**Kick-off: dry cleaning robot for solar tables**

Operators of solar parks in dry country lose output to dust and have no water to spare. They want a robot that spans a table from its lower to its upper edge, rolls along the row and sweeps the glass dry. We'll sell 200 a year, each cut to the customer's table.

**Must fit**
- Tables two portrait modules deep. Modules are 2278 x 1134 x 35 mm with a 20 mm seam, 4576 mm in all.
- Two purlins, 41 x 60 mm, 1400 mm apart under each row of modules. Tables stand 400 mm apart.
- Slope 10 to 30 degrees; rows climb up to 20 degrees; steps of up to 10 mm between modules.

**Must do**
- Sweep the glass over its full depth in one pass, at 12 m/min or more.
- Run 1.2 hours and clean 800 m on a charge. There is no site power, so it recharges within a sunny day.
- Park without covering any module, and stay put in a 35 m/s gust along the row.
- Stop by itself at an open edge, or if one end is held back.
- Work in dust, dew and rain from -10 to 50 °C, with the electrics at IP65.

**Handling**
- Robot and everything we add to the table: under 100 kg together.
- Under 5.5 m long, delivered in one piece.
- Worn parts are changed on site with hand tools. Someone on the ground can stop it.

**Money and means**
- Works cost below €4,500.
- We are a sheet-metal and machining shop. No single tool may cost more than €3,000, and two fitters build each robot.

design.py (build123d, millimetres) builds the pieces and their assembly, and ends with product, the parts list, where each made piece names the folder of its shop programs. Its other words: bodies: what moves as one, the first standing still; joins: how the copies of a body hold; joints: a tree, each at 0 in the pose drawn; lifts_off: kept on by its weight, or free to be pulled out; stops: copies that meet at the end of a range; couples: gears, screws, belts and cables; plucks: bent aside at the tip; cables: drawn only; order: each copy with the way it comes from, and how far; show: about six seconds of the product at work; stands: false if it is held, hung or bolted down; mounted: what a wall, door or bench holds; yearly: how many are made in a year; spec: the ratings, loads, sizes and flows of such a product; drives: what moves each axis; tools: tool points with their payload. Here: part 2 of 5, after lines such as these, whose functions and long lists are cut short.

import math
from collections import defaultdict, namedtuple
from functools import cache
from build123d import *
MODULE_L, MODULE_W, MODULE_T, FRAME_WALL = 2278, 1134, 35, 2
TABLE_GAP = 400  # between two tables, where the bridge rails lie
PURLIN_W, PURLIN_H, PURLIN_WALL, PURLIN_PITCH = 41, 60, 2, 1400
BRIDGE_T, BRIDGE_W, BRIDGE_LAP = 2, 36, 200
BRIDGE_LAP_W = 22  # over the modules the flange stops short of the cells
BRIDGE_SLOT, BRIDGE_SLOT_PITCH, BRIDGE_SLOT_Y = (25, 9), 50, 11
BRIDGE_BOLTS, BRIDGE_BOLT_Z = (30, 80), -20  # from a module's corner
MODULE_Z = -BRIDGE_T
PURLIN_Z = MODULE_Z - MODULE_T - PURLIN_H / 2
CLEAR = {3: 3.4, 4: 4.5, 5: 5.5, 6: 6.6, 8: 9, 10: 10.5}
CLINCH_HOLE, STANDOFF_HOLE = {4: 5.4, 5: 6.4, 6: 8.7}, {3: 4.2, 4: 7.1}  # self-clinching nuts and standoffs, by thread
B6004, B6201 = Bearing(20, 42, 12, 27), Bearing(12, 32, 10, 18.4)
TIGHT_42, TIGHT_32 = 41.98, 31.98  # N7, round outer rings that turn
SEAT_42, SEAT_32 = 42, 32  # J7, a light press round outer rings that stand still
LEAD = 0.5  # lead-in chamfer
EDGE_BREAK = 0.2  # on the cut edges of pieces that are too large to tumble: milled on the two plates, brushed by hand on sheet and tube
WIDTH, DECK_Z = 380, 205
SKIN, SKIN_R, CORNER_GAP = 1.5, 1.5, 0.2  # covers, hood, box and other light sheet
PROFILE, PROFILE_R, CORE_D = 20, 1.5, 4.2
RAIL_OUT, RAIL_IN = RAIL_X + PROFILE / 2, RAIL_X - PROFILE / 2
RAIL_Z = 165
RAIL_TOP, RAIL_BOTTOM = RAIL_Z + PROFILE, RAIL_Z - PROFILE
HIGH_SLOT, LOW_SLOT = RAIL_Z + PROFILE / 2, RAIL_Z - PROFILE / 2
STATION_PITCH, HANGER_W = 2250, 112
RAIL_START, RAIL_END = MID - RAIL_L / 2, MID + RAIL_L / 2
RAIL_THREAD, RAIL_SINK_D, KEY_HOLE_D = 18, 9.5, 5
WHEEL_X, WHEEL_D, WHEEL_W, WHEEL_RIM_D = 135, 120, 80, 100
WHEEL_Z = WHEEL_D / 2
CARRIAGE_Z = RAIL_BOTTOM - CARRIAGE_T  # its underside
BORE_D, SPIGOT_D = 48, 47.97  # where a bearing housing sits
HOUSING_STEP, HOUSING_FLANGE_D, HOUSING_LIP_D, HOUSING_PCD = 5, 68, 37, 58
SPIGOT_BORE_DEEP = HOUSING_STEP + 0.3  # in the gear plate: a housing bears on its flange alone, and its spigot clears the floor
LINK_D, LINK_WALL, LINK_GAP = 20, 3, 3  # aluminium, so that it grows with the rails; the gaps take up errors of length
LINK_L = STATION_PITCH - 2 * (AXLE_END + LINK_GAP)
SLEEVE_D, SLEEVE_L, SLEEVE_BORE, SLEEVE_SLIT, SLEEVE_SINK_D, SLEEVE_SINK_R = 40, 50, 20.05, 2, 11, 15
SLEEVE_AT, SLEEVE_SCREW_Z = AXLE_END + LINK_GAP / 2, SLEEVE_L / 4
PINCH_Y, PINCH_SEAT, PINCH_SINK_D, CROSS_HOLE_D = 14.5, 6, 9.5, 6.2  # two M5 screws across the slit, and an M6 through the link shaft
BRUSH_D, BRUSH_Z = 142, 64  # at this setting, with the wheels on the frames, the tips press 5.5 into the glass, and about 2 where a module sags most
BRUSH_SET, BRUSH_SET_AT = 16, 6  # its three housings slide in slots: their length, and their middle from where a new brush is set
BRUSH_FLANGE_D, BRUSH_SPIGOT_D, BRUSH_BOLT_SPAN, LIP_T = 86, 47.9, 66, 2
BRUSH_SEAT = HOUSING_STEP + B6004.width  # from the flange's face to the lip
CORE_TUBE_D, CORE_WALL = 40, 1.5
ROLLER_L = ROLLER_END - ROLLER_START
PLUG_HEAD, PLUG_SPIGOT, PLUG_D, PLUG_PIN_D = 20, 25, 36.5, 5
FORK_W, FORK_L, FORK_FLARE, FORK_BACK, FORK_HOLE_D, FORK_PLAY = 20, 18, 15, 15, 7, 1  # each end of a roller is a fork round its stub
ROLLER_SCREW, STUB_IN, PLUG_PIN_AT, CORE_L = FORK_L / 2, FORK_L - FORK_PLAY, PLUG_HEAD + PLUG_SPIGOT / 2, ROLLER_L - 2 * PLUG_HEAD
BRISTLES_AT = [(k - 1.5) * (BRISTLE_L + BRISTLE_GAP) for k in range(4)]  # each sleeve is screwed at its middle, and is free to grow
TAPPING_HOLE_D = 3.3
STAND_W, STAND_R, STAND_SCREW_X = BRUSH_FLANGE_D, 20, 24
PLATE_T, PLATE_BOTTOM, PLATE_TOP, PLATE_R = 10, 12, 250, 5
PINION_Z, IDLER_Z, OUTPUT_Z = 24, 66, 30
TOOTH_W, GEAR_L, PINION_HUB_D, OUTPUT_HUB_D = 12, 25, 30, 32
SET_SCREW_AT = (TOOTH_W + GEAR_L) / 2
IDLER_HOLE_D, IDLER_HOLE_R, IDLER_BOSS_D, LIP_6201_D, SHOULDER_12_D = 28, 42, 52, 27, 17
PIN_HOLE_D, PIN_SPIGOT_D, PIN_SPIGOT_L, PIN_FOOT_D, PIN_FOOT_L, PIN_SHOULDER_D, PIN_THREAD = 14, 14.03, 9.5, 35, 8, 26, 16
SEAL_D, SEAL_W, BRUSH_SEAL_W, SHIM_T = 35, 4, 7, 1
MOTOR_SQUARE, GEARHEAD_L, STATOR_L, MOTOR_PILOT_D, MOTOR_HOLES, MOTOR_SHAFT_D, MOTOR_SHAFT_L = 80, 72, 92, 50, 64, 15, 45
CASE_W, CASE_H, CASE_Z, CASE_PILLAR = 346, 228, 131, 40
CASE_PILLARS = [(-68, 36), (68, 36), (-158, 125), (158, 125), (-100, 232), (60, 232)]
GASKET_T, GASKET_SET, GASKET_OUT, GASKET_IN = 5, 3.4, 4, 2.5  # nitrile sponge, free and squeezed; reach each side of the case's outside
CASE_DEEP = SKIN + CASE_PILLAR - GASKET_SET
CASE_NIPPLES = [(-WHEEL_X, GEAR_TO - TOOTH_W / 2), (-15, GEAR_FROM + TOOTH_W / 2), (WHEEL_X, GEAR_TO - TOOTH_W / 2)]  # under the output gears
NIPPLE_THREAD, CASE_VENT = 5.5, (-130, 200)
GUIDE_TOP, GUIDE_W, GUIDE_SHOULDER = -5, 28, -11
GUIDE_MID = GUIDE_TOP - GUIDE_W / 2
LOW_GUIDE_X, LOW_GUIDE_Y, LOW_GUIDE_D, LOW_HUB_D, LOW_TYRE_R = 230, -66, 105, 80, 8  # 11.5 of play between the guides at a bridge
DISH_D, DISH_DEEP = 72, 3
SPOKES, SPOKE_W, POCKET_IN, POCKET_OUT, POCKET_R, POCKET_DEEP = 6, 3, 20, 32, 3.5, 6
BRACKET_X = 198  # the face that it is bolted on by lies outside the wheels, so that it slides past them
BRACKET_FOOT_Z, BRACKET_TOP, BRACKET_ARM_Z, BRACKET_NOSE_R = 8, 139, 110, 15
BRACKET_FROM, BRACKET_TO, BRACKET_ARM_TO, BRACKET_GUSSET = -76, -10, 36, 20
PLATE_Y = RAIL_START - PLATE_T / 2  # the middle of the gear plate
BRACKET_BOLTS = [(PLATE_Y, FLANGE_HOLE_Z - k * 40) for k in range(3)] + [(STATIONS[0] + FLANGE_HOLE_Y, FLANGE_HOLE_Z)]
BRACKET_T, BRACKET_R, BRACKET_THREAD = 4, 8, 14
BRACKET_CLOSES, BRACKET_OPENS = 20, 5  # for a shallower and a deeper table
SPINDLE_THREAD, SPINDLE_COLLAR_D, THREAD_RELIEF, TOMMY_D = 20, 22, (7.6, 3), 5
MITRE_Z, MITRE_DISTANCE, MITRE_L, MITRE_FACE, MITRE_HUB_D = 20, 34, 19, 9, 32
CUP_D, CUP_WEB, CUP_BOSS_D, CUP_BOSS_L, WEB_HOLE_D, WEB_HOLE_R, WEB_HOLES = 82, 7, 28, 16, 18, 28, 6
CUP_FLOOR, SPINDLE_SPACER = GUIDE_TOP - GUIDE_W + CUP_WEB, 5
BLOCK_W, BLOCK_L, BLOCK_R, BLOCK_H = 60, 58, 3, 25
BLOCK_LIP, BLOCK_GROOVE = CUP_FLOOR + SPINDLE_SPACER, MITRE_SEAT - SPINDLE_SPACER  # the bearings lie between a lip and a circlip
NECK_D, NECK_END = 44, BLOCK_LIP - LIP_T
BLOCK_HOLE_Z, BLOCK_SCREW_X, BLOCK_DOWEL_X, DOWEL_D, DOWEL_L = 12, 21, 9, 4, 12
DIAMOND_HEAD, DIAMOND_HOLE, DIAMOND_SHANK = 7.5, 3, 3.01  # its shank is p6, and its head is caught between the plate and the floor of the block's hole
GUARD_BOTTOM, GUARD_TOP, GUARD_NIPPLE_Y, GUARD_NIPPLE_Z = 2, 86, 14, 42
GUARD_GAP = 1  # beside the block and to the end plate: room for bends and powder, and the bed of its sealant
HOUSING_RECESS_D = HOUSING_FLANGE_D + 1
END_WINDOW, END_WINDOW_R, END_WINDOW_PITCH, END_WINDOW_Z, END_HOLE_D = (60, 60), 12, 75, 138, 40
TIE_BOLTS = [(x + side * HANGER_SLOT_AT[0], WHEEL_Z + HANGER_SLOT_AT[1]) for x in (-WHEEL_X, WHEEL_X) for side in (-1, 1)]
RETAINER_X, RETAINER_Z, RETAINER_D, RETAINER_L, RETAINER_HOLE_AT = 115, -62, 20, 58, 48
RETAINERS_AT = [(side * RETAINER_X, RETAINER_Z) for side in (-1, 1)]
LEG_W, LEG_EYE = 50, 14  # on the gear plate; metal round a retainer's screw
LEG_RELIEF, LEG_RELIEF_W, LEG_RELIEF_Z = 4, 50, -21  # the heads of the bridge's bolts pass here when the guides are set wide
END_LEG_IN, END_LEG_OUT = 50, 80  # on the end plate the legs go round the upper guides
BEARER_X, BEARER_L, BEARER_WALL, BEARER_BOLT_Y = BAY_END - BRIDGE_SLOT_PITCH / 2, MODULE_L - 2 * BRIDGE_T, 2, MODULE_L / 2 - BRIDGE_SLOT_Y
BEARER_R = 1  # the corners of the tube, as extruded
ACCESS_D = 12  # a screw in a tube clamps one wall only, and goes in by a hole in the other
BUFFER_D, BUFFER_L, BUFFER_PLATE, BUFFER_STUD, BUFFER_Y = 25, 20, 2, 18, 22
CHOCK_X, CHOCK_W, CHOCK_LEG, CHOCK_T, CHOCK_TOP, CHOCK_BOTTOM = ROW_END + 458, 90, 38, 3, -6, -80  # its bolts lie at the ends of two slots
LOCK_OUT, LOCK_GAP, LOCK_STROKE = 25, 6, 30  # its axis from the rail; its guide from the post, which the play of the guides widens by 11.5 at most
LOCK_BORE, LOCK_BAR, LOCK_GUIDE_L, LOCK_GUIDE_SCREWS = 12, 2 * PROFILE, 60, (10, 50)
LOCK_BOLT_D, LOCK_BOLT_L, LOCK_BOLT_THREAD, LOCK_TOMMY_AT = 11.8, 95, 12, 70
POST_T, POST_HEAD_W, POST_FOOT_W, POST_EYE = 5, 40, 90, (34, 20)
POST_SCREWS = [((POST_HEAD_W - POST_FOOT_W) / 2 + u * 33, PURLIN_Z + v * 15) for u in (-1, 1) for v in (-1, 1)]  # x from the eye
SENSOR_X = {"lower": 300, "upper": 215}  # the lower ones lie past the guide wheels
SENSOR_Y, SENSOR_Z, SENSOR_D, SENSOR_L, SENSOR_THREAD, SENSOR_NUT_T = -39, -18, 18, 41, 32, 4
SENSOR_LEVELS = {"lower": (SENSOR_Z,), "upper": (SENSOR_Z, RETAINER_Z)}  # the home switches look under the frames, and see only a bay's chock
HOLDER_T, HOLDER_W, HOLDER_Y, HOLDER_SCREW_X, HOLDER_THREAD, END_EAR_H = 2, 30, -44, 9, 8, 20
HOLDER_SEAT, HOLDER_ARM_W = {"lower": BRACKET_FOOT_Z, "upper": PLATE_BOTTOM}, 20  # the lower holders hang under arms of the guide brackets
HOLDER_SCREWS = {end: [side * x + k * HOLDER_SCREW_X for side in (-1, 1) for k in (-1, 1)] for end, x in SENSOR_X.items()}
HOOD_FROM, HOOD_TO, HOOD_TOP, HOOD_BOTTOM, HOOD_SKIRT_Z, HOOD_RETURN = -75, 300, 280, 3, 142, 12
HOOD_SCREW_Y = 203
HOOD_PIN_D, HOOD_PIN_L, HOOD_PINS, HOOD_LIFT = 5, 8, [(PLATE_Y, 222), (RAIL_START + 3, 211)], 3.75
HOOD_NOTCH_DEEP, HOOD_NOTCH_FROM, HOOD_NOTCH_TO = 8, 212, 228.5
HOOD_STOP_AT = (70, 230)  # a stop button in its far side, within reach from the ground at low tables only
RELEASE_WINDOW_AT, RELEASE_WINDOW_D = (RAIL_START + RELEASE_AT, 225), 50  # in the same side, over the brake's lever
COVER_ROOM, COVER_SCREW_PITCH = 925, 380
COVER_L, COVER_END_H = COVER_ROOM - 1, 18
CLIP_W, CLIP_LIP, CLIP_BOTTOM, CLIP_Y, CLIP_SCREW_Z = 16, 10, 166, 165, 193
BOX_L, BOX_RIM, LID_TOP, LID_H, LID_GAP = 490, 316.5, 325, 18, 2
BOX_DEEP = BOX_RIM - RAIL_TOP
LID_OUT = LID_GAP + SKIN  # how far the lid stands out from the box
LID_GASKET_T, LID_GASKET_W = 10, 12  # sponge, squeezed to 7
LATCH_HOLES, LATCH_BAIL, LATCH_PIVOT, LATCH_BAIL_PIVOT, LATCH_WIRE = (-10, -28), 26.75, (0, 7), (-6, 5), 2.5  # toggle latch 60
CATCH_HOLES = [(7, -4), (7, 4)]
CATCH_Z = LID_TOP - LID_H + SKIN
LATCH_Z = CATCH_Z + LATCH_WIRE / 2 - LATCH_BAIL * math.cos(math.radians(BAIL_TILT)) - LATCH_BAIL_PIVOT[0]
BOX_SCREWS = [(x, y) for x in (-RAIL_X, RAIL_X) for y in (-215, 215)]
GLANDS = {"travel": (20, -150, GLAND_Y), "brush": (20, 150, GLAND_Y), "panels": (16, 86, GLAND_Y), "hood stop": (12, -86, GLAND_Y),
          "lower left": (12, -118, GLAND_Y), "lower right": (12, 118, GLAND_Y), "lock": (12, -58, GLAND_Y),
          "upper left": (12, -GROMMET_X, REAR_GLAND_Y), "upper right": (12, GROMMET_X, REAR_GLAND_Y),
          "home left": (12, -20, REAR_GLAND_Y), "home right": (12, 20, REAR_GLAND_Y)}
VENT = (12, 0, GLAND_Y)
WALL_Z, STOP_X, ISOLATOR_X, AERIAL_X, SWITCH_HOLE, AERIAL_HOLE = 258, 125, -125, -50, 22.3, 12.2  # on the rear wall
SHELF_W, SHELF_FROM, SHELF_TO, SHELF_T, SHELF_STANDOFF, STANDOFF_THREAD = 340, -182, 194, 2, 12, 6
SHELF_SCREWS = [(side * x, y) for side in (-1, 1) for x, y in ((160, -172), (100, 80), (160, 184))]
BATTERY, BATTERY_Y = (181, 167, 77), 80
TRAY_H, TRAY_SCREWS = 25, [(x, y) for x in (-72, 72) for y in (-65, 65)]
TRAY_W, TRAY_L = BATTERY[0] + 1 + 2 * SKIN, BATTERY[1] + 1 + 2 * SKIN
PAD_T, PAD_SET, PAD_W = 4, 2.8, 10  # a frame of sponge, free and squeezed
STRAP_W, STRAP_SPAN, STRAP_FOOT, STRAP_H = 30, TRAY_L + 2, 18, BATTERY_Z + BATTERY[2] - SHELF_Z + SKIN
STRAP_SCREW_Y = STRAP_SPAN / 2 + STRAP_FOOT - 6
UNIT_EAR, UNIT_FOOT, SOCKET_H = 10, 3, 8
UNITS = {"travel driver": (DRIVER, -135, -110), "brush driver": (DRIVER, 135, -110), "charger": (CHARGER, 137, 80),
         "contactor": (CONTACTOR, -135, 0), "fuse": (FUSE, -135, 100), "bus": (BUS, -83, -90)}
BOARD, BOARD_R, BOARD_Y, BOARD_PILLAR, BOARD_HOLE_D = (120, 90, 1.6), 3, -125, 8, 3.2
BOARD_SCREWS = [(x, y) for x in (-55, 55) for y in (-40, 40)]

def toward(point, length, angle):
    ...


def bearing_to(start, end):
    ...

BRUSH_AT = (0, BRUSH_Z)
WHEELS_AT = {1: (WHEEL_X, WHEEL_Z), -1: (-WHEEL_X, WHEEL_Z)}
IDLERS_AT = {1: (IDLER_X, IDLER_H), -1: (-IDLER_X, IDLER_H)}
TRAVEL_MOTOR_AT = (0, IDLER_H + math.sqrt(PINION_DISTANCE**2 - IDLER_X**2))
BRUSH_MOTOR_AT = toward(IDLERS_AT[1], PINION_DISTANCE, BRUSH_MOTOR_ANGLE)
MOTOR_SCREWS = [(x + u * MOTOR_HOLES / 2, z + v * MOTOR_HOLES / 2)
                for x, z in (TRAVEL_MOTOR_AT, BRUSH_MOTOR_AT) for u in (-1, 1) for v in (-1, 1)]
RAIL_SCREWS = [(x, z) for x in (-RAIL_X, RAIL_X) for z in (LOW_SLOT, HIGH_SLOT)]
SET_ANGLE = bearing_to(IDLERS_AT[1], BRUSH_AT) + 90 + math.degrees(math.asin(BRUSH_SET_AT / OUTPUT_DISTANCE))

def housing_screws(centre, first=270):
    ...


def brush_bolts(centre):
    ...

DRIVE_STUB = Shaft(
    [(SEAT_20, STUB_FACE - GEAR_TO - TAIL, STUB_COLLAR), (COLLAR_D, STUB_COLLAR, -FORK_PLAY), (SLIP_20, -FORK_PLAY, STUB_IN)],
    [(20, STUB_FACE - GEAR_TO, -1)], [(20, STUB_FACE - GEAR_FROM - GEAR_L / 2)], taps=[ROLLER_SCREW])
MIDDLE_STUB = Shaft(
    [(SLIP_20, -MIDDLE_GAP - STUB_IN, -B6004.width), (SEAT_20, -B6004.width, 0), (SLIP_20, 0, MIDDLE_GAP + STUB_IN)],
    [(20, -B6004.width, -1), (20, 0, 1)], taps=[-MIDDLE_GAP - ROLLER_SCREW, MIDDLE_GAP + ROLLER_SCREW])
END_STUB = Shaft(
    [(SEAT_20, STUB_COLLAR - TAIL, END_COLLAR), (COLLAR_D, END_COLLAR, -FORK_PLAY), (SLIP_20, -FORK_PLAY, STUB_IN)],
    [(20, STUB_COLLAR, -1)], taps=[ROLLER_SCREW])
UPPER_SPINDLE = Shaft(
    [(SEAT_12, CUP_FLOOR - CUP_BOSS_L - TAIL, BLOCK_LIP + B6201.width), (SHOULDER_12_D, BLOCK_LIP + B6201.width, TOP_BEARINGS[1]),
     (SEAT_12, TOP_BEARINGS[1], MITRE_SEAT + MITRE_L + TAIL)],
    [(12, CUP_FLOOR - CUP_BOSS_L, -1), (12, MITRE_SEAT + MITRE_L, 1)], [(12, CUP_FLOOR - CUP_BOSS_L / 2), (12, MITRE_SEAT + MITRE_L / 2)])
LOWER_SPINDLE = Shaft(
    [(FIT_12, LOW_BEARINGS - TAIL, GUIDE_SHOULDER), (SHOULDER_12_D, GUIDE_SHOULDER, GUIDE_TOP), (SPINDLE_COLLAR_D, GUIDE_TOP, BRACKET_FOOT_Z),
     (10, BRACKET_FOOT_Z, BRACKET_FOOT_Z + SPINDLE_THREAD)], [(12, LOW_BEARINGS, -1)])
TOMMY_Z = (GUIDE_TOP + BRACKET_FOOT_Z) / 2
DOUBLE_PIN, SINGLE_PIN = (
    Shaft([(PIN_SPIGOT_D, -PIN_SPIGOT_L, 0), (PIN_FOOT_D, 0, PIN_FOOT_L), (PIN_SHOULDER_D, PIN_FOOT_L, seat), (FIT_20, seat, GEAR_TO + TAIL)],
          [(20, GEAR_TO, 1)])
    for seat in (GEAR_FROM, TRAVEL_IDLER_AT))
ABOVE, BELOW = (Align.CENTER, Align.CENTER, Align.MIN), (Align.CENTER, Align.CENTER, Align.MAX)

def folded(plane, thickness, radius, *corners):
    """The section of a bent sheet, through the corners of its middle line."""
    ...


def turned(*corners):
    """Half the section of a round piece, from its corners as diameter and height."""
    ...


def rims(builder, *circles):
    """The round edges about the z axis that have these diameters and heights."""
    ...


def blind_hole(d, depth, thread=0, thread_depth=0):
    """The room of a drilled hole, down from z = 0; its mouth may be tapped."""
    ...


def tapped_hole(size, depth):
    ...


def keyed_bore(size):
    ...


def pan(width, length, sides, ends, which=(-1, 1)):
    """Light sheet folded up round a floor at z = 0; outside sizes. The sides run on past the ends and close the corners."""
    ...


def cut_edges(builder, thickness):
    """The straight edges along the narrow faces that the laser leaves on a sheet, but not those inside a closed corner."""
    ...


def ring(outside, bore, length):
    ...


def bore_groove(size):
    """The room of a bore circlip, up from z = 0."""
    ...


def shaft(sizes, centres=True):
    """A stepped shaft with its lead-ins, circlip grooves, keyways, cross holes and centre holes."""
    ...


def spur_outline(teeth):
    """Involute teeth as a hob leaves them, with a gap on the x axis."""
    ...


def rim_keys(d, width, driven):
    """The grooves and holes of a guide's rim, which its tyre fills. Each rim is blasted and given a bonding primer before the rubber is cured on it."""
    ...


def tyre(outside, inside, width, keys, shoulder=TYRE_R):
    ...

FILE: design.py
@cache
def make_sleeve():
    """A slit coupling. Its half at -z grips a keyed axle, at whatever depth that stands; the other grips a link shaft, which a screw crosses too."""
    with BuildPart() as sleeve:
        Cylinder(SLEEVE_D / 2, SLEEVE_L, rotation=(0, 0, 90))
        Cylinder(SLEEVE_BORE / 2, SLEEVE_L, rotation=(0, 0, 90), mode=Mode.SUBTRACT)
        chamfer(sleeve.edges().filter_by(GeomType.CIRCLE), 2 * LEAD)
        extrude(keyed_bore(20), amount=SLEEVE_L / 2, both=True, mode=Mode.SUBTRACT)
        Box(SLEEVE_SLIT, SLEEVE_D, SLEEVE_L, align=(Align.CENTER, Align.MIN, Align.CENTER), mode=Mode.SUBTRACT)
        with Locations(*[Plane((PINCH_SEAT, PINCH_Y, end * SLEEVE_SCREW_Z), z_dir=(1, 0, 0)) for end in (-1, 1)]):
            Cylinder(PINCH_SINK_D / 2, SLEEVE_D, align=ABOVE, mode=Mode.SUBTRACT)
            Hole(CLEAR[5] / 2, PINCH_SEAT)
            Hole(5 / 2)
        with Locations(Plane((SLEEVE_SINK_R, 0, SLEEVE_SCREW_Z), z_dir=(1, 0, 0))):
            Cylinder(SLEEVE_SINK_D / 2, SLEEVE_D, align=ABOVE, mode=Mode.SUBTRACT)
            Hole(CROSS_HOLE_D / 2, SLEEVE_SINK_R)
            Hole(6 / 2)
    return sleeve.part


def drilled_tube(outside, wall, length, holes, hole_d):
    with BuildPart() as tube:
        Cylinder(outside / 2, length, rotation=(0, 0, 90))
        Cylinder(outside / 2 - wall, length, rotation=(0, 0, 90), mode=Mode.SUBTRACT)
        with Locations(*[Plane((0, 0, z), z_dir=(1, 0, 0)) for z in (-holes, holes)]):
            Hole(hole_d / 2)
    return tube.part


LINK_HOLES = STATION_PITCH / 2 - SLEEVE_AT - SLEEVE_SCREW_Z
CORE_HOLES = ROLLER_L / 2 - PLUG_PIN_AT


@cache
def make_link_shaft():
    return drilled_tube(LINK_D, LINK_WALL, LINK_L, LINK_HOLES, CROSS_HOLE_D)


# ---- Brush
@cache
def make_brush_core():
    with BuildPart() as core:
        add(drilled_tube(CORE_TUBE_D, CORE_WALL, CORE_L, CORE_HOLES, PLUG_PIN_D))
        with Locations(*[Plane((CORE_TUBE_D / 2, 0, z), z_dir=(1, 0, 0)) for z in BRISTLES_AT]):
            Hole(TAPPING_HOLE_D / 2, 2 * CORE_WALL)
    return core.part


@cache
def make_brush_plug():
    """A screw through the back of the fork draws it onto the stub; without that screw the roller drops out."""
    length, r, flare = PLUG_HEAD + PLUG_SPIGOT, FORK_W / 2, CORE_TUBE_D / 2 - FORK_FLARE
    with BuildPart() as plug:
        Cylinder(CORE_TUBE_D / 2, PLUG_HEAD, align=ABOVE, rotation=(0, 0, 90))
        Cylinder(PLUG_D / 2, length, align=ABOVE, rotation=(0, 0, 90))
        chamfer(rims(plug, (CORE_TUBE_D, 0), (PLUG_D, length)), LEAD)
        with BuildSketch():
            Circle(r)
            Polygon((0, r), (-FORK_FLARE, r), (-FORK_FLARE - flare, r + flare), (-FORK_FLARE - flare, -r - flare), (-FORK_FLARE, -r), (0, -r), align=None)
            with Locations((FORK_BACK, 0)):
                Rectangle(CORE_TUBE_D, CORE_TUBE_D, align=(Align.MIN, Align.CENTER))
        extrude(amount=FORK_L, mode=Mode.SUBTRACT)
        for place, d in ((ROLLER_SCREW, FORK_HOLE_D), (PLUG_PIN_AT, PLUG_PIN_D)):
            with Locations(Plane((0, 0, place), z_dir=(1, 0, 0))):
                Hole(d / 2)
    return plug.part


@cache
def make_drive_stub():
    return shaft(DRIVE_STUB)


@cache
def make_middle_stub():
    return shaft(MIDDLE_STUB)


@cache
def make_end_stub():
    return shaft(END_STUB)


def brush_bolt_slot():
    with BuildSketch() as slot:
        with Locations((0, BRUSH_BOLT_SPAN / 2)):
            SlotCenterToCenter(BRUSH_SET, CLEAR[5])
    return slot.sketch


@cache
def make_brush_housing():
    """Holds a 6004 against its lip. The spigot slides along x in a plate's slot; the flange, on z = 0, covers that slot and is bolted tight.
    At the gear plate a circlip in its groove fixes the brush both ways; the other two bearings are free to follow the rollers."""
    end = -BRUSH_SEAT - LIP_T
    with BuildPart() as housing:
        revolve(turned((HOUSING_LIP_D, end), (BRUSH_SPIGOT_D, end), (BRUSH_SPIGOT_D, 0), (BRUSH_FLANGE_D, 0), (BRUSH_FLANGE_D, HOUSING_STEP),
                       (SEAT_42, HOUSING_STEP), (SEAT_42, -BRUSH_SEAT), (HOUSING_LIP_D, -BRUSH_SEAT)), axis=Axis.Z)
        chamfer(rims(housing, (BRUSH_SPIGOT_D, end), (BRUSH_FLANGE_D, HOUSING_STEP), (SEAT_42, HOUSING_STEP)), 2 * LEAD)
        with Locations((0, 0, B6004.width - BRUSH_SEAT)):
            add(bore_groove(B6004.outside), mode=Mode.SUBTRACT)
        with BuildSketch():
            with PolarLocations(0, 2):
                add(brush_bolt_slot())
        extrude(amount=HOUSING_STEP, mode=Mode.SUBTRACT)
    return housing.part


def brush_slot(centre):
    with BuildSketch() as slot:
        with Locations(toward(centre, BRUSH_SET_AT, SET_ANGLE)):
            SlotCenterToCenter(BRUSH_SET, BORE_D, rotation=SET_ANGLE)
    return slot.sketch


STAND_H, STAND_THREAD = CARRIAGE_Z - BRUSH_Z, 11


def brush_stand_outline():
    with BuildSketch() as outline:
        with Locations((0, STAND_H)):
            Rectangle(STAND_W, STAND_H + STAND_W / 2, align=(Align.CENTER, Align.MAX))
        fillet(outline.vertices().group_by(Axis.Y)[0], STAND_R)
    return outline.sketch


@cache
def make_brush_stand():
    """Carries the bearing between the two rollers."""
    with BuildPart() as stand:
        extrude(brush_stand_outline(), amount=-PLATE_T)
        extrude(brush_slot((0, 0)), amount=-PLATE_T, mode=Mode.SUBTRACT)
        with Locations(*brush_bolts((0, 0))):
            Hole(5 / 2)
        with Locations(*[Plane((side * STAND_SCREW_X, STAND_H, -PLATE_T / 2), z_dir=(0, 1, 0)) for side in (-1, 1)]):
            add(tapped_hole(5, STAND_THREAD), mode=Mode.SUBTRACT)
    return stand.part


# ---- Gear case
RAIL_SCREW_SINK = 5.5


def gear_plate_outline():
    with BuildSketch() as outline:
        with Locations((0, PLATE_BOTTOM)):
            Rectangle(2 * BRACKET_X, HOOD_SKIRT_Z - PLATE_BOTTOM, align=(Align.CENTER, Align.MIN))  # the hood rests on its shoulders
            Rectangle(2 * RAIL_OUT - 1, PLATE_TOP - PLATE_BOTTOM, align=(Align.CENTER, Align.MIN))
            with GridLocations(2 * RETAINER_X, 0, 2, 1):
                Rectangle(LEG_W, PLATE_BOTTOM - RETAINER_Z + LEG_EYE, align=(Align.CENTER, Align.MAX))
        rows = outline.vertices().group_by(Axis.Y)
        fillet(rows[0] + rows[1] + rows[-1], PLATE_R)
        with Locations(*[(side * RAIL_OUT, HOOD_NOTCH_FROM) for side in (-1, 1)]):
            RectangleRounded(2 * HOOD_NOTCH_DEEP, HOOD_NOTCH_TO - HOOD_NOTCH_FROM, 1.5, align=(Align.CENTER, Align.MIN), mode=Mode.SUBTRACT)
    return outline.sketch


def holder_threads(end):
    """In the lower edge of the plate at that end."""
    return [Plane((x, PLATE_BOTTOM, -PLATE_T / 2), z_dir=(0, -1, 0)) for x in HOLDER_SCREWS[end]]


def mouths(builder, z, *diameters):
    """The edges of the round holes of these sizes, at one height."""
    return [edge for edge in builder.edges().filter_by(GeomType.CIRCLE).filter_by_position(Axis.Z, z - 0.01, z + 0.01)
            if edge.is_closed and round(2 * edge.radius, 2) in diameters]


@cache
def make_gear_plate():
    """Closes the lower end of the beam; z = 0 is its outer face, y the height over the track."""
    with BuildPart() as plate:
        extrude(gear_plate_outline(), amount=-PLATE_T)
        extrude(brush_slot(BRUSH_AT), amount=-PLATE_T, mode=Mode.SUBTRACT)
        with Locations((0, LEG_RELIEF_Z, -PLATE_T)):
            Box(WIDTH, LEG_RELIEF_W, LEG_RELIEF, align=ABOVE, mode=Mode.SUBTRACT)
        with Locations(*WHEELS_AT.values()):
            CounterBoreHole(SEAL_D / 2, BORE_D / 2, SPIGOT_BORE_DEEP)
        with Locations(TRAVEL_MOTOR_AT, BRUSH_MOTOR_AT):
            Hole(MOTOR_PILOT_D / 2)
        with Locations(*IDLERS_AT.values()):
            Hole(PIN_HOLE_D / 2)
        chamfer(mouths(plate, 0, BORE_D, PIN_HOLE_D) + mouths(plate, -PLATE_T, SEAL_D, MOTOR_PILOT_D), LEAD)
        with Locations(*RAIL_SCREWS):
            CounterBoreHole(CLEAR[5] / 2, RAIL_SINK_D / 2, RAIL_SCREW_SINK)
        with Locations(*MOTOR_SCREWS):
            Hole(CLEAR[6] / 2)
        with Locations(*RETAINERS_AT):
            Hole(CLEAR[8] / 2)
        with Locations(*[screw for centre in WHEELS_AT.values() for screw in housing_screws(centre)], *CASE_PILLARS):
            Hole(4 / 2)
        with Locations(*brush_bolts(BRUSH_AT)):
            Hole(5 / 2)
        with Locations(CASE_VENT):
            Hole(VENT[0] / 2)
        with Locations(*[Plane((side * BRACKET_X, z, -PLATE_T / 2), z_dir=(side, 0, 0)) for side in (-1, 1) for _, z in BRACKET_BOLTS[:3]]):
            add(tapped_hole(5, BRACKET_THREAD), mode=Mode.SUBTRACT)
    return plate.part


def hub_gear(teeth, hub, size):
    """A spur gear with its teeth from z = 0 and a keyed hub behind them."""
    with BuildPart() as gear:
        extrude(spur_outline(teeth), amount=TOOTH_W)
        Cylinder(hub / 2, GEAR_L, align=ABOVE, rotation=(0, 0, 90))
        Hole(size / 2)
        chamfer(rims(gear, (hub, GEAR_L), (size, 0), (size, GEAR_L)), LEAD)
        extrude(keyed_bore(size), amount=GEAR_L, mode=Mode.SUBTRACT)
    return gear.part


@cache
def make_pinion():
    with BuildPart() as pinion:
        add(hub_gear(PINION_Z, PINION_HUB_D, MOTOR_SHAFT_D))
        with Locations(Plane((PINION_HUB_D / 2, 0, SET_SCREW_AT), z_dir=(1, 0, 0))):
            Hole(5 / 2, PINION_HUB_D / 2)  # set screw over the key
    return pinion.part


@cache
def make_output_gear():
    return hub_gear(OUTPUT_Z, OUTPUT_HUB_D, 20)


@cache
def make_idler():
    """A 6004 is pressed in from z = 0, up to the lip."""
    with BuildPart() as idler:
        extrude(spur_outline(IDLER_Z), amount=TOOTH_W)
        Cylinder(IDLER_BOSS_D / 2, B6004.width + LIP_T, align=ABOVE)
        Hole(HOUSING_LIP_D / 2)
        Hole(TIGHT_42 / 2, B6004.width)
        chamfer(rims(idler, (TIGHT_42, 0)), LEAD)
        with PolarLocations(IDLER_HOLE_R, WEB_HOLES, start_angle=30):
            Hole(IDLER_HOLE_D / 2)
    return idler.part


def idler_pin(sizes):
    with BuildPart() as pin:
        add(shaft(sizes, centres=False))
        with Locations(Plane((0, 0, -PIN_SPIGOT_L), z_dir=(0, 0, -1))):
            add(tapped_hole(8, PIN_THREAD), mode=Mode.SUBTRACT)
    return pin.part


@cache
def make_double_idler_pin():
    return idler_pin(DOUBLE_PIN)


@cache
def make_single_idler_pin():
    return idler_pin(SINGLE_PIN)


@cache
def make_gear_case():
    with BuildPart() as case:
        add(pan(CASE_W, CASE_H, CASE_DEEP, CASE_DEEP))
        with Locations(*[(-x, z - CASE_Z) for x, z in CASE_PILLARS]):
            Hole(CLEAR[4] / 2)
        with Locations(*[Plane((-x, -CASE_H / 2, CASE_PILLAR + SKIN - out), z_dir=(0, -1, 0)) for x, out in CASE_NIPPLES]):
            Hole(CLINCH_HOLE[6] / 2, SKIN)
    return case.part


def flat_frame(width, length, band, thickness):
    with BuildPart() as frame:
        with BuildSketch():
            RectangleRounded(width, length, 3)
            RectangleRounded(width - 2 * band, length - 2 * band, 1, mode=Mode.SUBTRACT)
        extrude(amount=thickness)
    return frame.part


@cache
def make_case_gasket():
    return flat_frame(CASE_W + 2 * GASKET_OUT, CASE_H + 2 * GASKET_OUT, GASKET_OUT + GASKET_IN, GASKET_T)

# ---- Guides
def guide_bracket():
    """The bracket on the +x side; x = 0 is the face that it is bolted on by."""
    t, reach = BRACKET_T, LOW_GUIDE_X - BRACKET_X
    foot = BRACKET_FOOT_Z + t / 2
    heel = t + BRACKET_R + 2 * t  # the foot stays full width over the die
    with BuildPart() as bracket:
        extrude(folded(Plane.XZ.offset(-BRACKET_TO), t, BRACKET_R, (t / 2, BRACKET_ARM_Z - 30), (t / 2, foot), (heel, foot)),
                amount=BRACKET_TO - BRACKET_FROM, dir=(0, -1, 0))
        with BuildSketch(Plane.YZ) as leg:
            Polygon((BRACKET_FROM, BRACKET_ARM_Z - 30), (BRACKET_TO, BRACKET_ARM_Z - 30), (BRACKET_TO, BRACKET_ARM_Z),
                    (BRACKET_ARM_TO, BRACKET_ARM_Z), (BRACKET_ARM_TO, BRACKET_TOP), (BRACKET_FROM, BRACKET_TOP), align=None)
            chamfer(leg.vertices().sort_by_distance((BRACKET_TO, BRACKET_ARM_Z))[0], BRACKET_GUSSET)
            fillet([corner for corner in leg.vertices() if corner.Y > BRACKET_TOP - 1 or corner.X > BRACKET_ARM_TO - 1], 5)
        extrude(amount=t)
        centre = (reach, LOW_GUIDE_Y)
        corners = [(heel, BRACKET_FROM), (heel, BRACKET_TO)]
        noses = [toward(centre, BRACKET_NOSE_R, bearing_to(centre, corner) + way * math.degrees(math.acos(BRACKET_NOSE_R / math.dist(centre, corner))))
                 for corner, way in zip(corners, (1, -1))]
        with BuildSketch(Plane.XY.offset(BRACKET_FOOT_Z)):
            with BuildLine():
                Polyline(noses[0], *corners, noses[1])
                ThreePointArc(noses[1], toward(centre, BRACKET_NOSE_R, 0), noses[0])
            make_face()
            with Locations(centre):
                Circle(CLEAR[10] / 2, mode=Mode.SUBTRACT)
        extrude(amount=t, dir=(0, 0, 1))
        sensor = SENSOR_X["lower"] - BRACKET_X
        with BuildSketch(Plane.XY.offset(BRACKET_FOOT_Z)) as arm:  # carries an edge sensor past the guide wheel
            with Locations((heel, PLATE_Y)):
                Rectangle(sensor + HOLDER_W / 2 - heel, HOLDER_ARM_W, align=(Align.MIN, Align.CENTER))
            fillet(arm.vertices().group_by(Axis.X)[-1], 5)
            with Locations(*[(sensor + k * HOLDER_SCREW_X, PLATE_Y) for k in (-1, 1)]):
                Circle(4 / 2, mode=Mode.SUBTRACT)
        extrude(amount=t)
        with BuildSketch(Plane.YZ):
            with Locations(*[(y + (BRACKET_OPENS - BRACKET_CLOSES) / 2, z) for y, z in BRACKET_BOLTS]):
                SlotCenterToCenter(BRACKET_OPENS + BRACKET_CLOSES, CLEAR[5])  # set to the depth of the table
        extrude(amount=t, mode=Mode.SUBTRACT)
    return bracket.part


@cache
def make_right_guide_bracket():
    return guide_bracket()


@cache
def make_left_guide_bracket():
    with BuildPart() as bracket:
        add(guide_bracket())
        mirror(about=Plane.YZ, mode=Mode.REPLACE)
    return bracket.part


def hub_pocket():
    """Between two spokes; one of them lies along x."""
    with BuildSketch() as pocket:
        Circle(POCKET_OUT)
        Circle(POCKET_IN, mode=Mode.SUBTRACT)
        with PolarLocations(0, SPOKES):
            Rectangle(LOW_HUB_D, SPOKE_W, align=(Align.MIN, Align.CENTER), mode=Mode.SUBTRACT)
        add(pocket.faces().sort_by_distance((POCKET_OUT, POCKET_IN))[0], mode=Mode.REPLACE)
        fillet(pocket.vertices(), POCKET_R)
    return pocket.sketch


@cache
def make_lower_guide_hub():
    """Two 6201 go in from below, up to the lip; the top is dished and spoked."""
    half, seat = GUIDE_W / 2, GUIDE_SHOULDER - GUIDE_MID
    with BuildPart() as hub:
        revolve(turned((TIGHT_32, -half), (LOW_HUB_D, -half), (LOW_HUB_D, half), (DISH_D, half), (DISH_D - 2 * DISH_DEEP, half - DISH_DEEP),
                       (LIP_6201_D, half - DISH_DEEP), (LIP_6201_D, seat), (TIGHT_32, seat)), axis=Axis.Z)
        chamfer(rims(hub, (TIGHT_32, -half), (LIP_6201_D, half - DISH_DEEP)), LEAD)
        with BuildSketch(Plane.XY.offset(half - DISH_DEEP)):
            with PolarLocations(0, SPOKES):
                add(hub_pocket())
        extrude(amount=-POCKET_DEEP, mode=Mode.SUBTRACT)
        add(rim_keys(LOW_HUB_D, GUIDE_W, driven=False), mode=Mode.SUBTRACT)
    return hub.part


@cache
def make_lower_guide_tyre():
    return tyre(LOW_GUIDE_D, LOW_HUB_D, GUIDE_W, rim_keys(LOW_HUB_D, GUIDE_W, driven=False), LOW_TYRE_R)


@cache
def make_lower_spindle():
    with BuildPart() as spindle:
        add(shaft(LOWER_SPINDLE, centres=False))
        with Locations((0, 0, BRACKET_FOOT_Z)):
            add(ring(11, *THREAD_RELIEF), mode=Mode.SUBTRACT)
        with Locations(Plane((0, 0, TOMMY_Z), z_dir=(1, 0, 0))):
            Hole(TOMMY_D / 2)  # a bar holds it while the nut is tightened
    return spindle.part


@cache
def make_upper_guide_hub():
    """A cup on a keyed boss, about the middle of its rim; rain runs out through the holes in its floor."""
    half, floor = GUIDE_W / 2, CUP_FLOOR - GUIDE_MID
    end = floor - CUP_BOSS_L
    with BuildPart() as hub:
        revolve(turned((12, end), (CUP_BOSS_D, end), (CUP_BOSS_D, -half), (WHEEL_RIM_D, -half), (WHEEL_RIM_D, half), (CUP_D, half),
                       (CUP_D, floor), (12, floor)), axis=Axis.Z)
        chamfer(rims(hub, (CUP_D, half), (12, floor), (12, end), (CUP_BOSS_D, end)), LEAD)
        extrude(keyed_bore(12), amount=GUIDE_W, both=True, mode=Mode.SUBTRACT)
        with PolarLocations(WEB_HOLE_R, WEB_HOLES, start_angle=30):
            Hole(WEB_HOLE_D / 2)
        add(rim_keys(WHEEL_RIM_D, GUIDE_W, driven=True), mode=Mode.SUBTRACT)
    return hub.part


@cache
def make_upper_guide_tyre():
    return tyre(WHEEL_D, WHEEL_RIM_D, GUIDE_W, rim_keys(WHEEL_RIM_D, GUIDE_W, driven=True))


@cache
def make_upper_spindle():
    return shaft(UPPER_SPINDLE)


DOWEL_DEEP = DOWEL_L / 2 + 2


@cache
def make_guide_block():
    """About its spindle; the face toward -y lies on the end plate."""
    with BuildPart() as block:
        with Locations((0, BLOCK_L / 2 - MITRE_DISTANCE)):
            Box(BLOCK_W, BLOCK_L, BLOCK_H, align=ABOVE)
        fillet(block.edges().filter_by(Axis.Z).group_by(Axis.Y)[-1], BLOCK_R)
        Cylinder(NECK_D / 2, -NECK_END, align=BELOW)
        with Locations((0, 0, BLOCK_H)):
            CounterBoreHole(LIP_6201_D / 2, SEAT_32 / 2, BLOCK_H - BLOCK_LIP)
        chamfer(rims(block, (SEAT_32, BLOCK_H)), LEAD)
        with Locations((0, 0, BLOCK_GROOVE)):
            add(bore_groove(B6201.outside), mode=Mode.SUBTRACT)
        with Locations(Plane((0, -MITRE_DISTANCE, BLOCK_HOLE_Z), x_dir=(1, 0, 0), z_dir=(0, -1, 0))):
            with GridLocations(2 * BLOCK_SCREW_X, 0, 2, 1):
                Hole(CLEAR[6] / 2)
            with GridLocations(2 * BLOCK_DOWEL_X, 0, 2, 1):
                add(blind_hole(DOWEL_D, DOWEL_DEEP), mode=Mode.SUBTRACT)
    return block.part


GUARD_W, GUARD_H, GUARD_DEEP = BLOCK_W + 2 * (GUARD_GAP + SKIN), GUARD_TOP - GUARD_BOTTOM, SKIN + BLOCK_L - GUARD_GAP
GUARD_NIPPLE = Plane((GUARD_W / 2, GUARD_NIPPLE_Z - GUARD_BOTTOM - GUARD_H / 2, BLOCK_L + SKIN - GUARD_NIPPLE_Y), z_dir=(1, 0, 0))


@cache
def make_mitre_guard():
    with BuildPart() as guard:
        add(pan(GUARD_W, GUARD_H, GUARD_DEEP, GUARD_DEEP, which=(1,)))
        with Locations(*[(side * BLOCK_SCREW_X, BLOCK_HOLE_Z - GUARD_BOTTOM - GUARD_H / 2) for side in (-1, 1)]):
            Hole(CLEAR[6] / 2)
        with Locations(GUARD_NIPPLE):
            Hole(CLINCH_HOLE[6] / 2, SKIN)
    return guard.part


def end_plate_outline():
    low, high, toe = RETAINER_Z - LEG_EYE, RETAINER_Z + LEG_EYE, RETAINER_X + LEG_EYE
    seat, ear, ear_top = WHEEL_X + BLOCK_W / 2 + 2 * PLATE_R, SENSOR_X["upper"] + HOLDER_W / 2 + PLATE_R, PLATE_BOTTOM + END_EAR_H
    half = [(END_LEG_IN, PLATE_BOTTOM), (END_LEG_IN, low), (toe, low), (toe, high), (END_LEG_OUT, high),  # leg of a retainer
            (END_LEG_OUT, 0), (seat, 0), (seat, PLATE_BOTTOM),  # seat of a guide block
            (ear, PLATE_BOTTOM), (ear, ear_top), (RAIL_OUT, ear_top), (RAIL_OUT, RAIL_TOP)]  # ear for a sensor
    with BuildSketch() as outline:
        Polygon(*half, *[(-x, y) for x, y in reversed(half)], align=None)
        fillet(outline.vertices(), PLATE_R)
        with Locations((0, END_WINDOW_Z)):
            with GridLocations(END_WINDOW_PITCH, 0, 3, 1):
                RectangleRounded(*END_WINDOW, END_WINDOW_R, mode=Mode.SUBTRACT)
        with Locations((-WHEEL_X / 2, WHEEL_Z), (WHEEL_X / 2, WHEEL_Z)):
            Circle(END_HOLE_D / 2, mode=Mode.SUBTRACT)
    return outline.sketch


BLOCK_SCREWS = [(x + side * BLOCK_SCREW_X, BLOCK_HOLE_Z) for x in (-WHEEL_X, WHEEL_X) for side in (-1, 1)]
BLOCK_DOWELS, BLOCK_DIAMONDS = ([(x + side * BLOCK_DOWEL_X, BLOCK_HOLE_Z) for x in (-WHEEL_X, WHEEL_X)] for side in (-1, 1))


@cache
def make_end_plate():
    """Closes the upper end of the beam; z = 0 is its inner face, y the height over the track."""
    with BuildPart() as plate:
        extrude(end_plate_outline(), amount=-PLATE_T)
        with Locations(*WHEELS_AT.values()):
            CounterBoreHole(BORE_D / 2, HOUSING_RECESS_D / 2, HOUSING_STEP)
        chamfer(mouths(plate, -HOUSING_STEP, BORE_D), 2 * LEAD)
        extrude(brush_slot(BRUSH_AT), amount=-PLATE_T, mode=Mode.SUBTRACT)
        with Locations(*RAIL_SCREWS):
            Hole(CLEAR[5] / 2)
        with Locations(*RETAINERS_AT):
            Hole(CLEAR[8] / 2)
        with Locations(*[screw for centre in WHEELS_AT.values() for screw in housing_screws(centre)]):
            Hole(CLEAR[4] / 2)
        with Locations(*brush_bolts(BRUSH_AT)):
            Hole(5 / 2)
        with Locations(*BLOCK_SCREWS):
            Hole(6 / 2)
        with Locations(*TIE_BOLTS):
            Hole(CLEAR[6] / 2)
        with Locations(*BLOCK_DOWELS):
            Hole(DOWEL_D / 2)
        with Locations(*BLOCK_DIAMONDS):
            Hole(DIAMOND_HOLE / 2)
        with Locations(*holder_threads("upper")):
            add(tapped_hole(4, HOLDER_THREAD), mode=Mode.SUBTRACT)
    return plate.part


@cache
def make_retainer():
    """It is screwed on from outside the table; with all four off, the robot lifts off anywhere in the row."""
    with BuildPart() as pin:
        Cylinder(RETAINER_D / 2, RETAINER_L, align=ABOVE, rotation=(0, 0, 90))
        chamfer(rims(pin, (RETAINER_D, RETAINER_L)), 2)
        with Locations(Plane((0, 0, 0), z_dir=(0, 0, -1))):
            add(tapped_hole(8, PIN_THREAD), mode=Mode.SUBTRACT)
        with Locations(Plane((0, 0, RETAINER_HOLE_AT), z_dir=(1, 0, 0))):
            Hole(TOMMY_D / 2)
    return pin.part


def sensor_holder(end):
    """About the table's edge; it hangs under the arm of a guide bracket or under the end plate."""
    t, levels, seat = HOLDER_T, SENSOR_LEVELS[end], HOLDER_SEAT[end]
    web, top = HOLDER_Y - t / 2, seat - t / 2
    with BuildPart() as holder:
        extrude(folded(Plane.YZ, t, t, (RAIL_START, top), (web, top), (web, min(levels) - HOLDER_W / 2)), amount=HOLDER_W / 2, both=True)
        with Locations(*[Plane((0, HOLDER_Y, z), z_dir=(0, 1, 0)) for z in levels]):
            Hole((SENSOR_D + 0.2) / 2, t)
        with Locations(*[(side * HOLDER_SCREW_X, PLATE_Y, seat) for side in (-1, 1)]):
            Hole(CLEAR[4] / 2, t)
    return holder.part


@cache
def make_sensor_holder():
    return sensor_holder("lower")


@cache
def make_upper_sensor_holder():
    return sensor_holder("upper")


# ---- Storm lock; its pieces lie along the bolt from the guide's mouth, with +x away from the rail
def lock_screws(x, places):
    return [Plane((x, side * PROFILE / 2, z), x_dir=(0, 0, 1), z_dir=(1, 0, 0)) for z in places for side in (-1, 1)]


@cache
def make_lock_guide():
    with BuildPart() as guide:
        with Locations((LOCK_BAR / 2 - LOCK_OUT, 0)):
            Box(LOCK_BAR, LOCK_BAR, LOCK_GUIDE_L, align=ABOVE)
        Hole(LOCK_BORE / 2)
        chamfer(rims(guide, (LOCK_BORE, 0)), LEAD)
        with Locations(*lock_screws(0, LOCK_GUIDE_SCREWS)):
            Hole(CLEAR[5] / 2)
    return guide.part


@cache
def make_lock_bolt():
    with BuildPart() as bolt:
        Cylinder(LOCK_BOLT_D / 2, LOCK_BOLT_L, align=ABOVE, rotation=(0, 0, 90))
        chamfer(rims(bolt, (LOCK_BOLT_D, 0)), 2.5)
        chamfer(rims(bolt, (LOCK_BOLT_D, LOCK_BOLT_L)), LEAD)
        with Locations((0, 0, LOCK_BOLT_L)):
            add(tapped_hole(6, LOCK_BOLT_THREAD), mode=Mode.SUBTRACT)
        with Locations(Plane((0, 0, LOCK_TOMMY_AT), z_dir=(1, 0, 0))):
            Hole(TOMMY_D / 2)
    return bolt.part


@cache
def make_lock_post():
    """Stands on the side of a purlin; x is from its eye, y the height over the track."""
    edge, top = POST_HEAD_W / 2, RAIL_Z + (POST_EYE[0] + POST_HEAD_W - POST_EYE[1]) / 2
    low, high = PURLIN_Z - PURLIN_H / 2 + BRIDGE_T, PURLIN_Z + PURLIN_H / 2
    with BuildPart() as post:
        with BuildSketch() as outline:
            Polygon((edge, low), (edge, top), (-edge, top), (edge - POST_FOOT_W, high), (edge - POST_FOOT_W, low), align=None)
            fillet(outline.vertices(), 2 * POST_T)
            with Locations((0, RAIL_Z)):
                SlotOverall(*POST_EYE, rotation=90, mode=Mode.SUBTRACT)
        extrude(amount=-POST_T)
        with Locations(*POST_SCREWS):
            Hole(CLEAR[6] / 2)
    return post.part


# ---- Hood, covers, box
@cache
def make_hood(brushed=True):
    """Covers motors and gears; its back slopes at 45 degrees down to the first cover."""
    bend, half = SKIN + SKIN_R, SKIN / 2
    flat, side_x, end_y, top = WIDTH / 2 - bend, WIDTH / 2 - half, HOOD_FROM + half, HOOD_TOP - half
    ridge = HOOD_TO - (HOOD_TOP - DECK_Z)
    crease = ridge - half * math.tan(math.radians(22.5))
    slope = (HOOD_TOP - DECK_Z) * math.sqrt(2) - half * math.tan(math.radians(22.5))
    top_end = ridge - bend * math.tan(math.radians(22.5))
    with BuildPart() as hood:
        extrude(folded(Plane.YZ, SKIN, SKIN_R, (end_y, HOOD_BOTTOM), (end_y, top), (crease, top), toward((crease, top), slope, -45)),
                amount=flat, both=True)
        extrude(folded(Plane.XZ.offset(-top_end), SKIN, SKIN_R, (-side_x, DECK_Z), (-side_x, top), (side_x, top), (side_x, DECK_Z)),
                amount=top_end - HOOD_FROM - bend, dir=(0, -1, 0))
        with BuildSketch(Plane.YZ.offset(RAIL_OUT), Plane.YZ.offset(-WIDTH / 2)):
            Polygon((HOOD_FROM, HOOD_SKIRT_Z), (HOOD_TO, HOOD_SKIRT_Z), (HOOD_TO, DECK_Z), (ridge + bend, HOOD_TOP - bend),
                    (HOOD_FROM, HOOD_TOP - bend), align=None)
            with Locations((HOOD_SCREW_Y, LOW_SLOT)):
                Circle(CLEAR[5] / 2, mode=Mode.SUBTRACT)
        extrude(amount=SKIN)
        with Locations(*[Plane((0, y, z), z_dir=(1, 0, 0)) for y, z in HOOD_PINS]):
            Hole(HOOD_PIN_D / 2)
        for (y, z), d in ((HOOD_STOP_AT, SWITCH_HOLE), (RELEASE_WINDOW_AT, RELEASE_WINDOW_D)):
            with Locations(Plane((-WIDTH / 2, y, z), z_dir=(-1, 0, 0))):
                Hole(d / 2, SKIN)
        # below the sides, the end face is turned back to stiffen it
        extrude(folded(Plane.XY.offset(HOOD_BOTTOM), SKIN, SKIN_R, (-side_x, HOOD_FROM + HOOD_RETURN), (-side_x, end_y), (side_x, end_y),
                       (side_x, HOOD_FROM + HOOD_RETURN)), amount=HOOD_SKIRT_Z - CORNER_GAP - HOOD_BOTTOM, dir=(0, 0, 1))
        # end face and back run on into the corners
        closed = 2 * (RAIL_OUT - CORNER_GAP)
        with Locations((0, end_y, HOOD_SKIRT_Z + SKIN)):
            Box(closed, SKIN, HOOD_TOP - bend - HOOD_SKIRT_Z - SKIN, align=ABOVE)
        with Locations(Location((0, *toward((crease, top), slope, -45)), (45, 0, 0))):
            Box(closed, SKIN, slope - bend, align=ABOVE)
        if brushed:
            chamfer(cut_edges(hood, SKIN), EDGE_BREAK)
    return hood.part


@cache
def make_cover(brushed=True):
    with BuildPart() as cover:
        add(pan(WIDTH, COVER_L, DECK_Z - RAIL_BOTTOM, COVER_END_H))
        with Locations(*[Plane((0, k * COVER_SCREW_PITCH, DECK_Z - LOW_SLOT), z_dir=(1, 0, 0)) for k in (-1, 0, 1)]):
            Hole(CLEAR[5] / 2)
        if brushed:
            chamfer(cut_edges(cover, SKIN), EDGE_BREAK)
    return cover.part


@cache
def make_panel_clip():
    """About its bolt in the rail; the slot lets it be pressed down on the panel's frame, to which it is screwed."""
    top = DECK_Z - HIGH_SLOT + SKIN / 2
    with BuildPart() as clip:
        extrude(folded(Plane.XZ, SKIN, SKIN_R, (SKIN / 2, CLIP_BOTTOM - HIGH_SLOT), (SKIN / 2, top), (SKIN - CLIP_LIP, top)), amount=CLIP_W / 2, both=True)
        with BuildSketch(Plane.YZ):
            SlotCenterToCenter(2, CLEAR[5], rotation=90)
            with Locations((0, CLIP_SCREW_Z - HIGH_SLOT)):
                Circle(CLEAR[4] / 2)
        extrude(amount=SKIN, mode=Mode.SUBTRACT)
    return clip.part


def walls(width, length, z):
    """The middle of each wall of a box, with x up and z outward."""
    return [Plane((x * width / 2, y * length / 2, z), x_dir=(0, 0, 1), z_dir=(x, y, 0)) for x, y in ((1, 0), (0, -1), (-1, 0), (0, 1))]


@cache
def make_box(brushed=True):
    with BuildPart() as box:
        add(pan(WIDTH, BOX_L, BOX_DEEP, BOX_DEEP))
        with Locations(*BOX_SCREWS):
            Hole(CLEAR[5] / 2)
        with Locations(*SHELF_SCREWS):
            Hole(STANDOFF_HOLE[4] / 2)
        for size, x, y in (*GLANDS.values(), VENT):
            with Locations((x, y)):
                Hole((size + 0.2) / 2)
        with Locations(*walls(WIDTH, BOX_L, LATCH_Z - RAIL_TOP)):
            with Locations(*[(x, 0) for x in LATCH_HOLES]):
                Hole(3.1 / 2, SKIN)
        for x, d in ((STOP_X, SWITCH_HOLE), (ISOLATOR_X, SWITCH_HOLE), (AERIAL_X, AERIAL_HOLE)):
            with Locations(Plane((x, BOX_L / 2, WALL_Z - RAIL_TOP), z_dir=(0, 1, 0))):
                Hole(d / 2, SKIN)
        if brushed:
            chamfer(cut_edges(box, SKIN), EDGE_BREAK)
    return box.part


LID_W, LID_L = WIDTH + 2 * LID_OUT, BOX_L + 2 * LID_OUT


@cache
def make_lid(brushed=True):
    with BuildPart() as lid:
        add(pan(LID_W, LID_L, LID_H, LID_H))
        with Locations(*walls(LID_W, LID_L, LID_TOP - CATCH_Z)):
            with Locations(*[(-x, y) for x, y in CATCH_HOLES]):
                Hole(3.1 / 2, SKIN)
        if brushed:
            chamfer(cut_edges(lid, SKIN), EDGE_BREAK)
    return lid.part


@cache
def make_lid_gasket():
    return flat_frame(WIDTH + 2 * LID_GAP - 1, BOX_L + 2 * LID_GAP - 1, LID_GASKET_W, LID_GASKET_T)


UNIT_SCREWS = [(x, y + end * (unit.size[1] + UNIT_EAR) / 2) for unit, x, y in UNITS.values() for end in (-1, 1)]
BATTERY_SCREWS = [(x, BATTERY_Y + y) for x, y in TRAY_SCREWS + [(0, -STRAP_SCREW_Y), (0, STRAP_SCREW_Y)]]
BOARD_PILLARS = [(x, BOARD_Y + y) for x, y in BOARD_SCREWS]


@cache
def make_equipment_plate():
    with BuildPart() as plate:
        with BuildSketch():
            with Locations((0, (SHELF_FROM + SHELF_TO) / 2)):
                RectangleRounded(SHELF_W, SHELF_TO - SHELF_FROM, 5)
            with Locations((0, BATTERY_Y)):
                RectangleRounded(BATTERY[0] - 55, BATTERY[1] - 20, 10, mode=Mode.SUBTRACT)
            with Locations((0, BOARD_Y + 20)):
                RectangleRounded(BOARD[0] - 30, BOARD[1] + 30, 10, mode=Mode.SUBTRACT)
        extrude(amount=-SHELF_T)
        with Locations(*SHELF_SCREWS):
            Hole(CLEAR[4] / 2)
        with Locations(*UNIT_SCREWS, *BATTERY_SCREWS):
            Hole(CLINCH_HOLE[4] / 2)
        with Locations(*BOARD_PILLARS):
            Hole(STANDOFF_HOLE[3] / 2)
    return plate.part


@cache
def make_battery_tray():
    with BuildPart() as tray:
        add(pan(TRAY_W, TRAY_L, TRAY_H, TRAY_H))
        with Locations(*TRAY_SCREWS):
            Hole(CLEAR[4] / 2)
    return tray.part


@cache
def make_battery_pad():
    return flat_frame(BATTERY[0] - 3, BATTERY[1] - 3, PAD_W, PAD_T)


@cache
def make_battery_strap():
    leg, top = (STRAP_SPAN + SKIN) / 2, STRAP_H - SKIN / 2
    half = [(leg, top), (leg, SKIN / 2), (STRAP_SPAN / 2 + STRAP_FOOT, SKIN / 2)]
    with BuildPart() as strap:
        extrude(folded(Plane.YZ, SKIN, SKIN_R, *[(-y, z) for y, z in reversed(half)], *half), amount=STRAP_W / 2, both=True)
        with GridLocations(0, 2 * STRAP_SCREW_Y, 1, 2):
            Hole(CLEAR[4] / 2)
    return strap.part


@cache
def make_control_board():
    with BuildPart() as board:
        with BuildSketch():
            RectangleRounded(BOARD[0], BOARD[1], BOARD_R)
        extrude(amount=BOARD[2])
        with Locations(*BOARD_SCREWS):
            Hole(BOARD_HOLE_D / 2)
    return board.part


@cache
def make_bridge_rail(brushed=True):
    """Slotted angle that lies over the frames' edge at y = 0; its flange carries the wheels over the gap, or into a bay."""
    t, length = BRIDGE_T, TABLE_GAP + 2 * BRIDGE_LAP
    with BuildPart() as rail:
        for width, span in ((BRIDGE_LAP_W, length), (BRIDGE_W, TABLE_GAP)):
            extrude(folded(Plane.YZ, t, t, (-t / 2, MODULE_Z - MODULE_T), (-t / 2, -t / 2), (width - t, -t / 2)), amount=span / 2, both=True)
        with BuildSketch(Plane.XY.offset(-t)):
            with Locations((0, BRIDGE_SLOT_Y)):
                with GridLocations(BRIDGE_SLOT_PITCH, 0, length // BRIDGE_SLOT_PITCH, 1):
                    SlotOverall(*BRIDGE_SLOT)
        with BuildSketch(Plane.XZ):  # for the edge sensors, the web is open only where a frame or a chock lies behind it
            with Locations(*[(side * (TABLE_GAP / 2 + BRIDGE_SLOT_PITCH), BRIDGE_BOLT_Z) for side in (-1, 1)]):
                with GridLocations(BRIDGE_SLOT_PITCH, 0, len(BRIDGE_BOLTS), 1):
                    SlotOverall(*BRIDGE_SLOT)
        extrude(amount=t, mode=Mode.SUBTRACT)
        if brushed:
            chamfer(cut_edges(rail, t), EDGE_BREAK)
    return rail.part


BEARER_HOLES = [Plane((face * MODULE_T / 2, 0, end * z), z_dir=(face, 0, 0)) for face, z in ((1, PURLIN_PITCH / 2), (-1, BEARER_BOLT_Y)) for end in (-1, 1)]


@cache
def make_bearer():
    """Square tube as deep as a module, along z with +x up. Its floor is screwed to the purlins, its top to the rails."""
    with BuildPart() as bearer:
        with BuildSketch():
            RectangleRounded(MODULE_T, MODULE_T, BEARER_R)
            Rectangle(MODULE_T - 2 * BEARER_WALL, MODULE_T - 2 * BEARER_WALL, mode=Mode.SUBTRACT)
        extrude(amount=BEARER_L / 2, both=True)
        chamfer(bearer.edges().filter_by(Plane.XY), EDGE_BREAK)
        with Locations(*BEARER_HOLES):
            CounterBoreHole(CLEAR[6] / 2, ACCESS_D / 2, 2 * BEARER_WALL)
            CounterSinkHole(ACCESS_D / 2, ACCESS_D / 2 + EDGE_BREAK, BEARER_WALL, 90)
    return bearer.part


@cache
def make_chock():
    """Hangs inside the web of a bay's rail. Either leg takes the buffer, and its back is the flag for the home switch."""
    t, x = CHOCK_T, (CHOCK_W - CHOCK_T) / 2
    with BuildPart() as chock:
        extrude(folded(Plane.XY.offset(CHOCK_BOTTOM), t, t, (-x, CHOCK_LEG), (-x, t / 2), (x, t / 2), (x, CHOCK_LEG)),
                amount=CHOCK_TOP - CHOCK_BOTTOM, dir=(0, 0, 1))
        with Locations(Plane((0, BUFFER_Y, RETAINER_Z), z_dir=(1, 0, 0)),
                       *[Plane((side * BRIDGE_SLOT_PITCH / 2, 0, BRIDGE_BOLT_Z), z_dir=(0, 1, 0)) for side in (-1, 1)]):
            Hole(CLEAR[6] / 2)
    return chock.part


# ---- Bought pieces
def hexagon(flats, height):
    """A hexagon on z = 0 with its corners turned off."""
    corners, edge = flats * 1.16, flats * 0.06
    with BuildPart() as nut:
        revolve(turned((0, 0), (flats * 0.97, 0), (corners, edge), (corners, height - edge), (flats * 0.97, height), (0, height)), axis=Axis.Z)
        with BuildSketch():
            RegularPolygon(flats / 2, 6, major_radius=False)
        extrude(amount=height, mode=Mode.INTERSECT)
    return nut.part


def shank(size, length):
    return turned((0, 0), (0, -length), (0.8 * size, -length), (size, 0.1 * size - length), (size, 0))


def socket(flats, top):
    with BuildSketch(Plane.XY.offset(top)) as key:
        RegularPolygon(flats / 2, 6, major_radius=False)
    return key.sketch

@cache
def make_cap_screw(size, length):
    head, flats = {4: (7, 3), 5: (8.5, 4), 6: (10, 5), 8: (13, 6)}[size]  # ISO 4762
    with BuildPart() as screw:
        Cylinder(head / 2, size, align=ABOVE)
        chamfer(rims(screw, (head, size)), size / 10)
        revolve(shank(size, length), axis=Axis.Z)
        extrude(socket(flats, size), amount=-0.55 * size, mode=Mode.SUBTRACT)
    return screw.part


@cache
def make_button_screw(size, length):
    head, high, flats = {3: (5.7, 1.65, 2), 4: (7.6, 2.2, 2.5), 5: (9.5, 2.75, 3), 6: (13.6, 3.3, 4)}[size]  # ISO 7380; the M6 with its flange
    with BuildPart() as screw:
        with BuildSketch(Plane.XZ):
            with BuildLine():
                Polyline((0.2 * head, high), (0, high), (0, 0), (head / 2, 0), (head / 2, 0.15 * high))
                RadiusArc((head / 2, 0.15 * high), (0.2 * head, high), -0.6 * head)
            make_face()
        revolve(axis=Axis.Z)
        revolve(shank(size, length), axis=Axis.Z)
        extrude(socket(flats, high), amount=-0.6 * high, mode=Mode.SUBTRACT)
    return screw.part


@cache
def make_hex_bolt(length):
    with BuildPart() as bolt:  # ISO 4017 M5
        add(hexagon(8, 3.5))
        revolve(shank(5, length), axis=Axis.Z)
    return bolt.part


@cache
def make_tapping_screw():
    with BuildPart() as screw:  # 4.2 x 9.5, pan head
        Cylinder(4, 3.5, align=ABOVE)
        fillet(rims(screw, (8, 3.5)), 1.8)
        revolve(turned((0, 0), (0, -9.5), (0.8, -9.5), (4.2, -6.1), (4.2, 0)), axis=Axis.Z)
        with Locations((0, 0, 3.5)):
            for turn in (0, 90):
                Box(4.2, 0.9, 3.6, rotation=(0, 0, turn), mode=Mode.SUBTRACT)
    return screw.part


@cache
def make_set_screw():
    with BuildPart() as screw:  # ISO 4026 M5 x 5
        revolve(shank(5, 5), axis=Axis.Z)
        extrude(socket(2.5, 0), amount=-2, mode=Mode.SUBTRACT)
    return screw.part


@cache
def make_thin_nut(size, flats, height):
    with BuildPart() as nut:
        add(hexagon(flats, height))
        Hole(size / 2)
    return nut.part
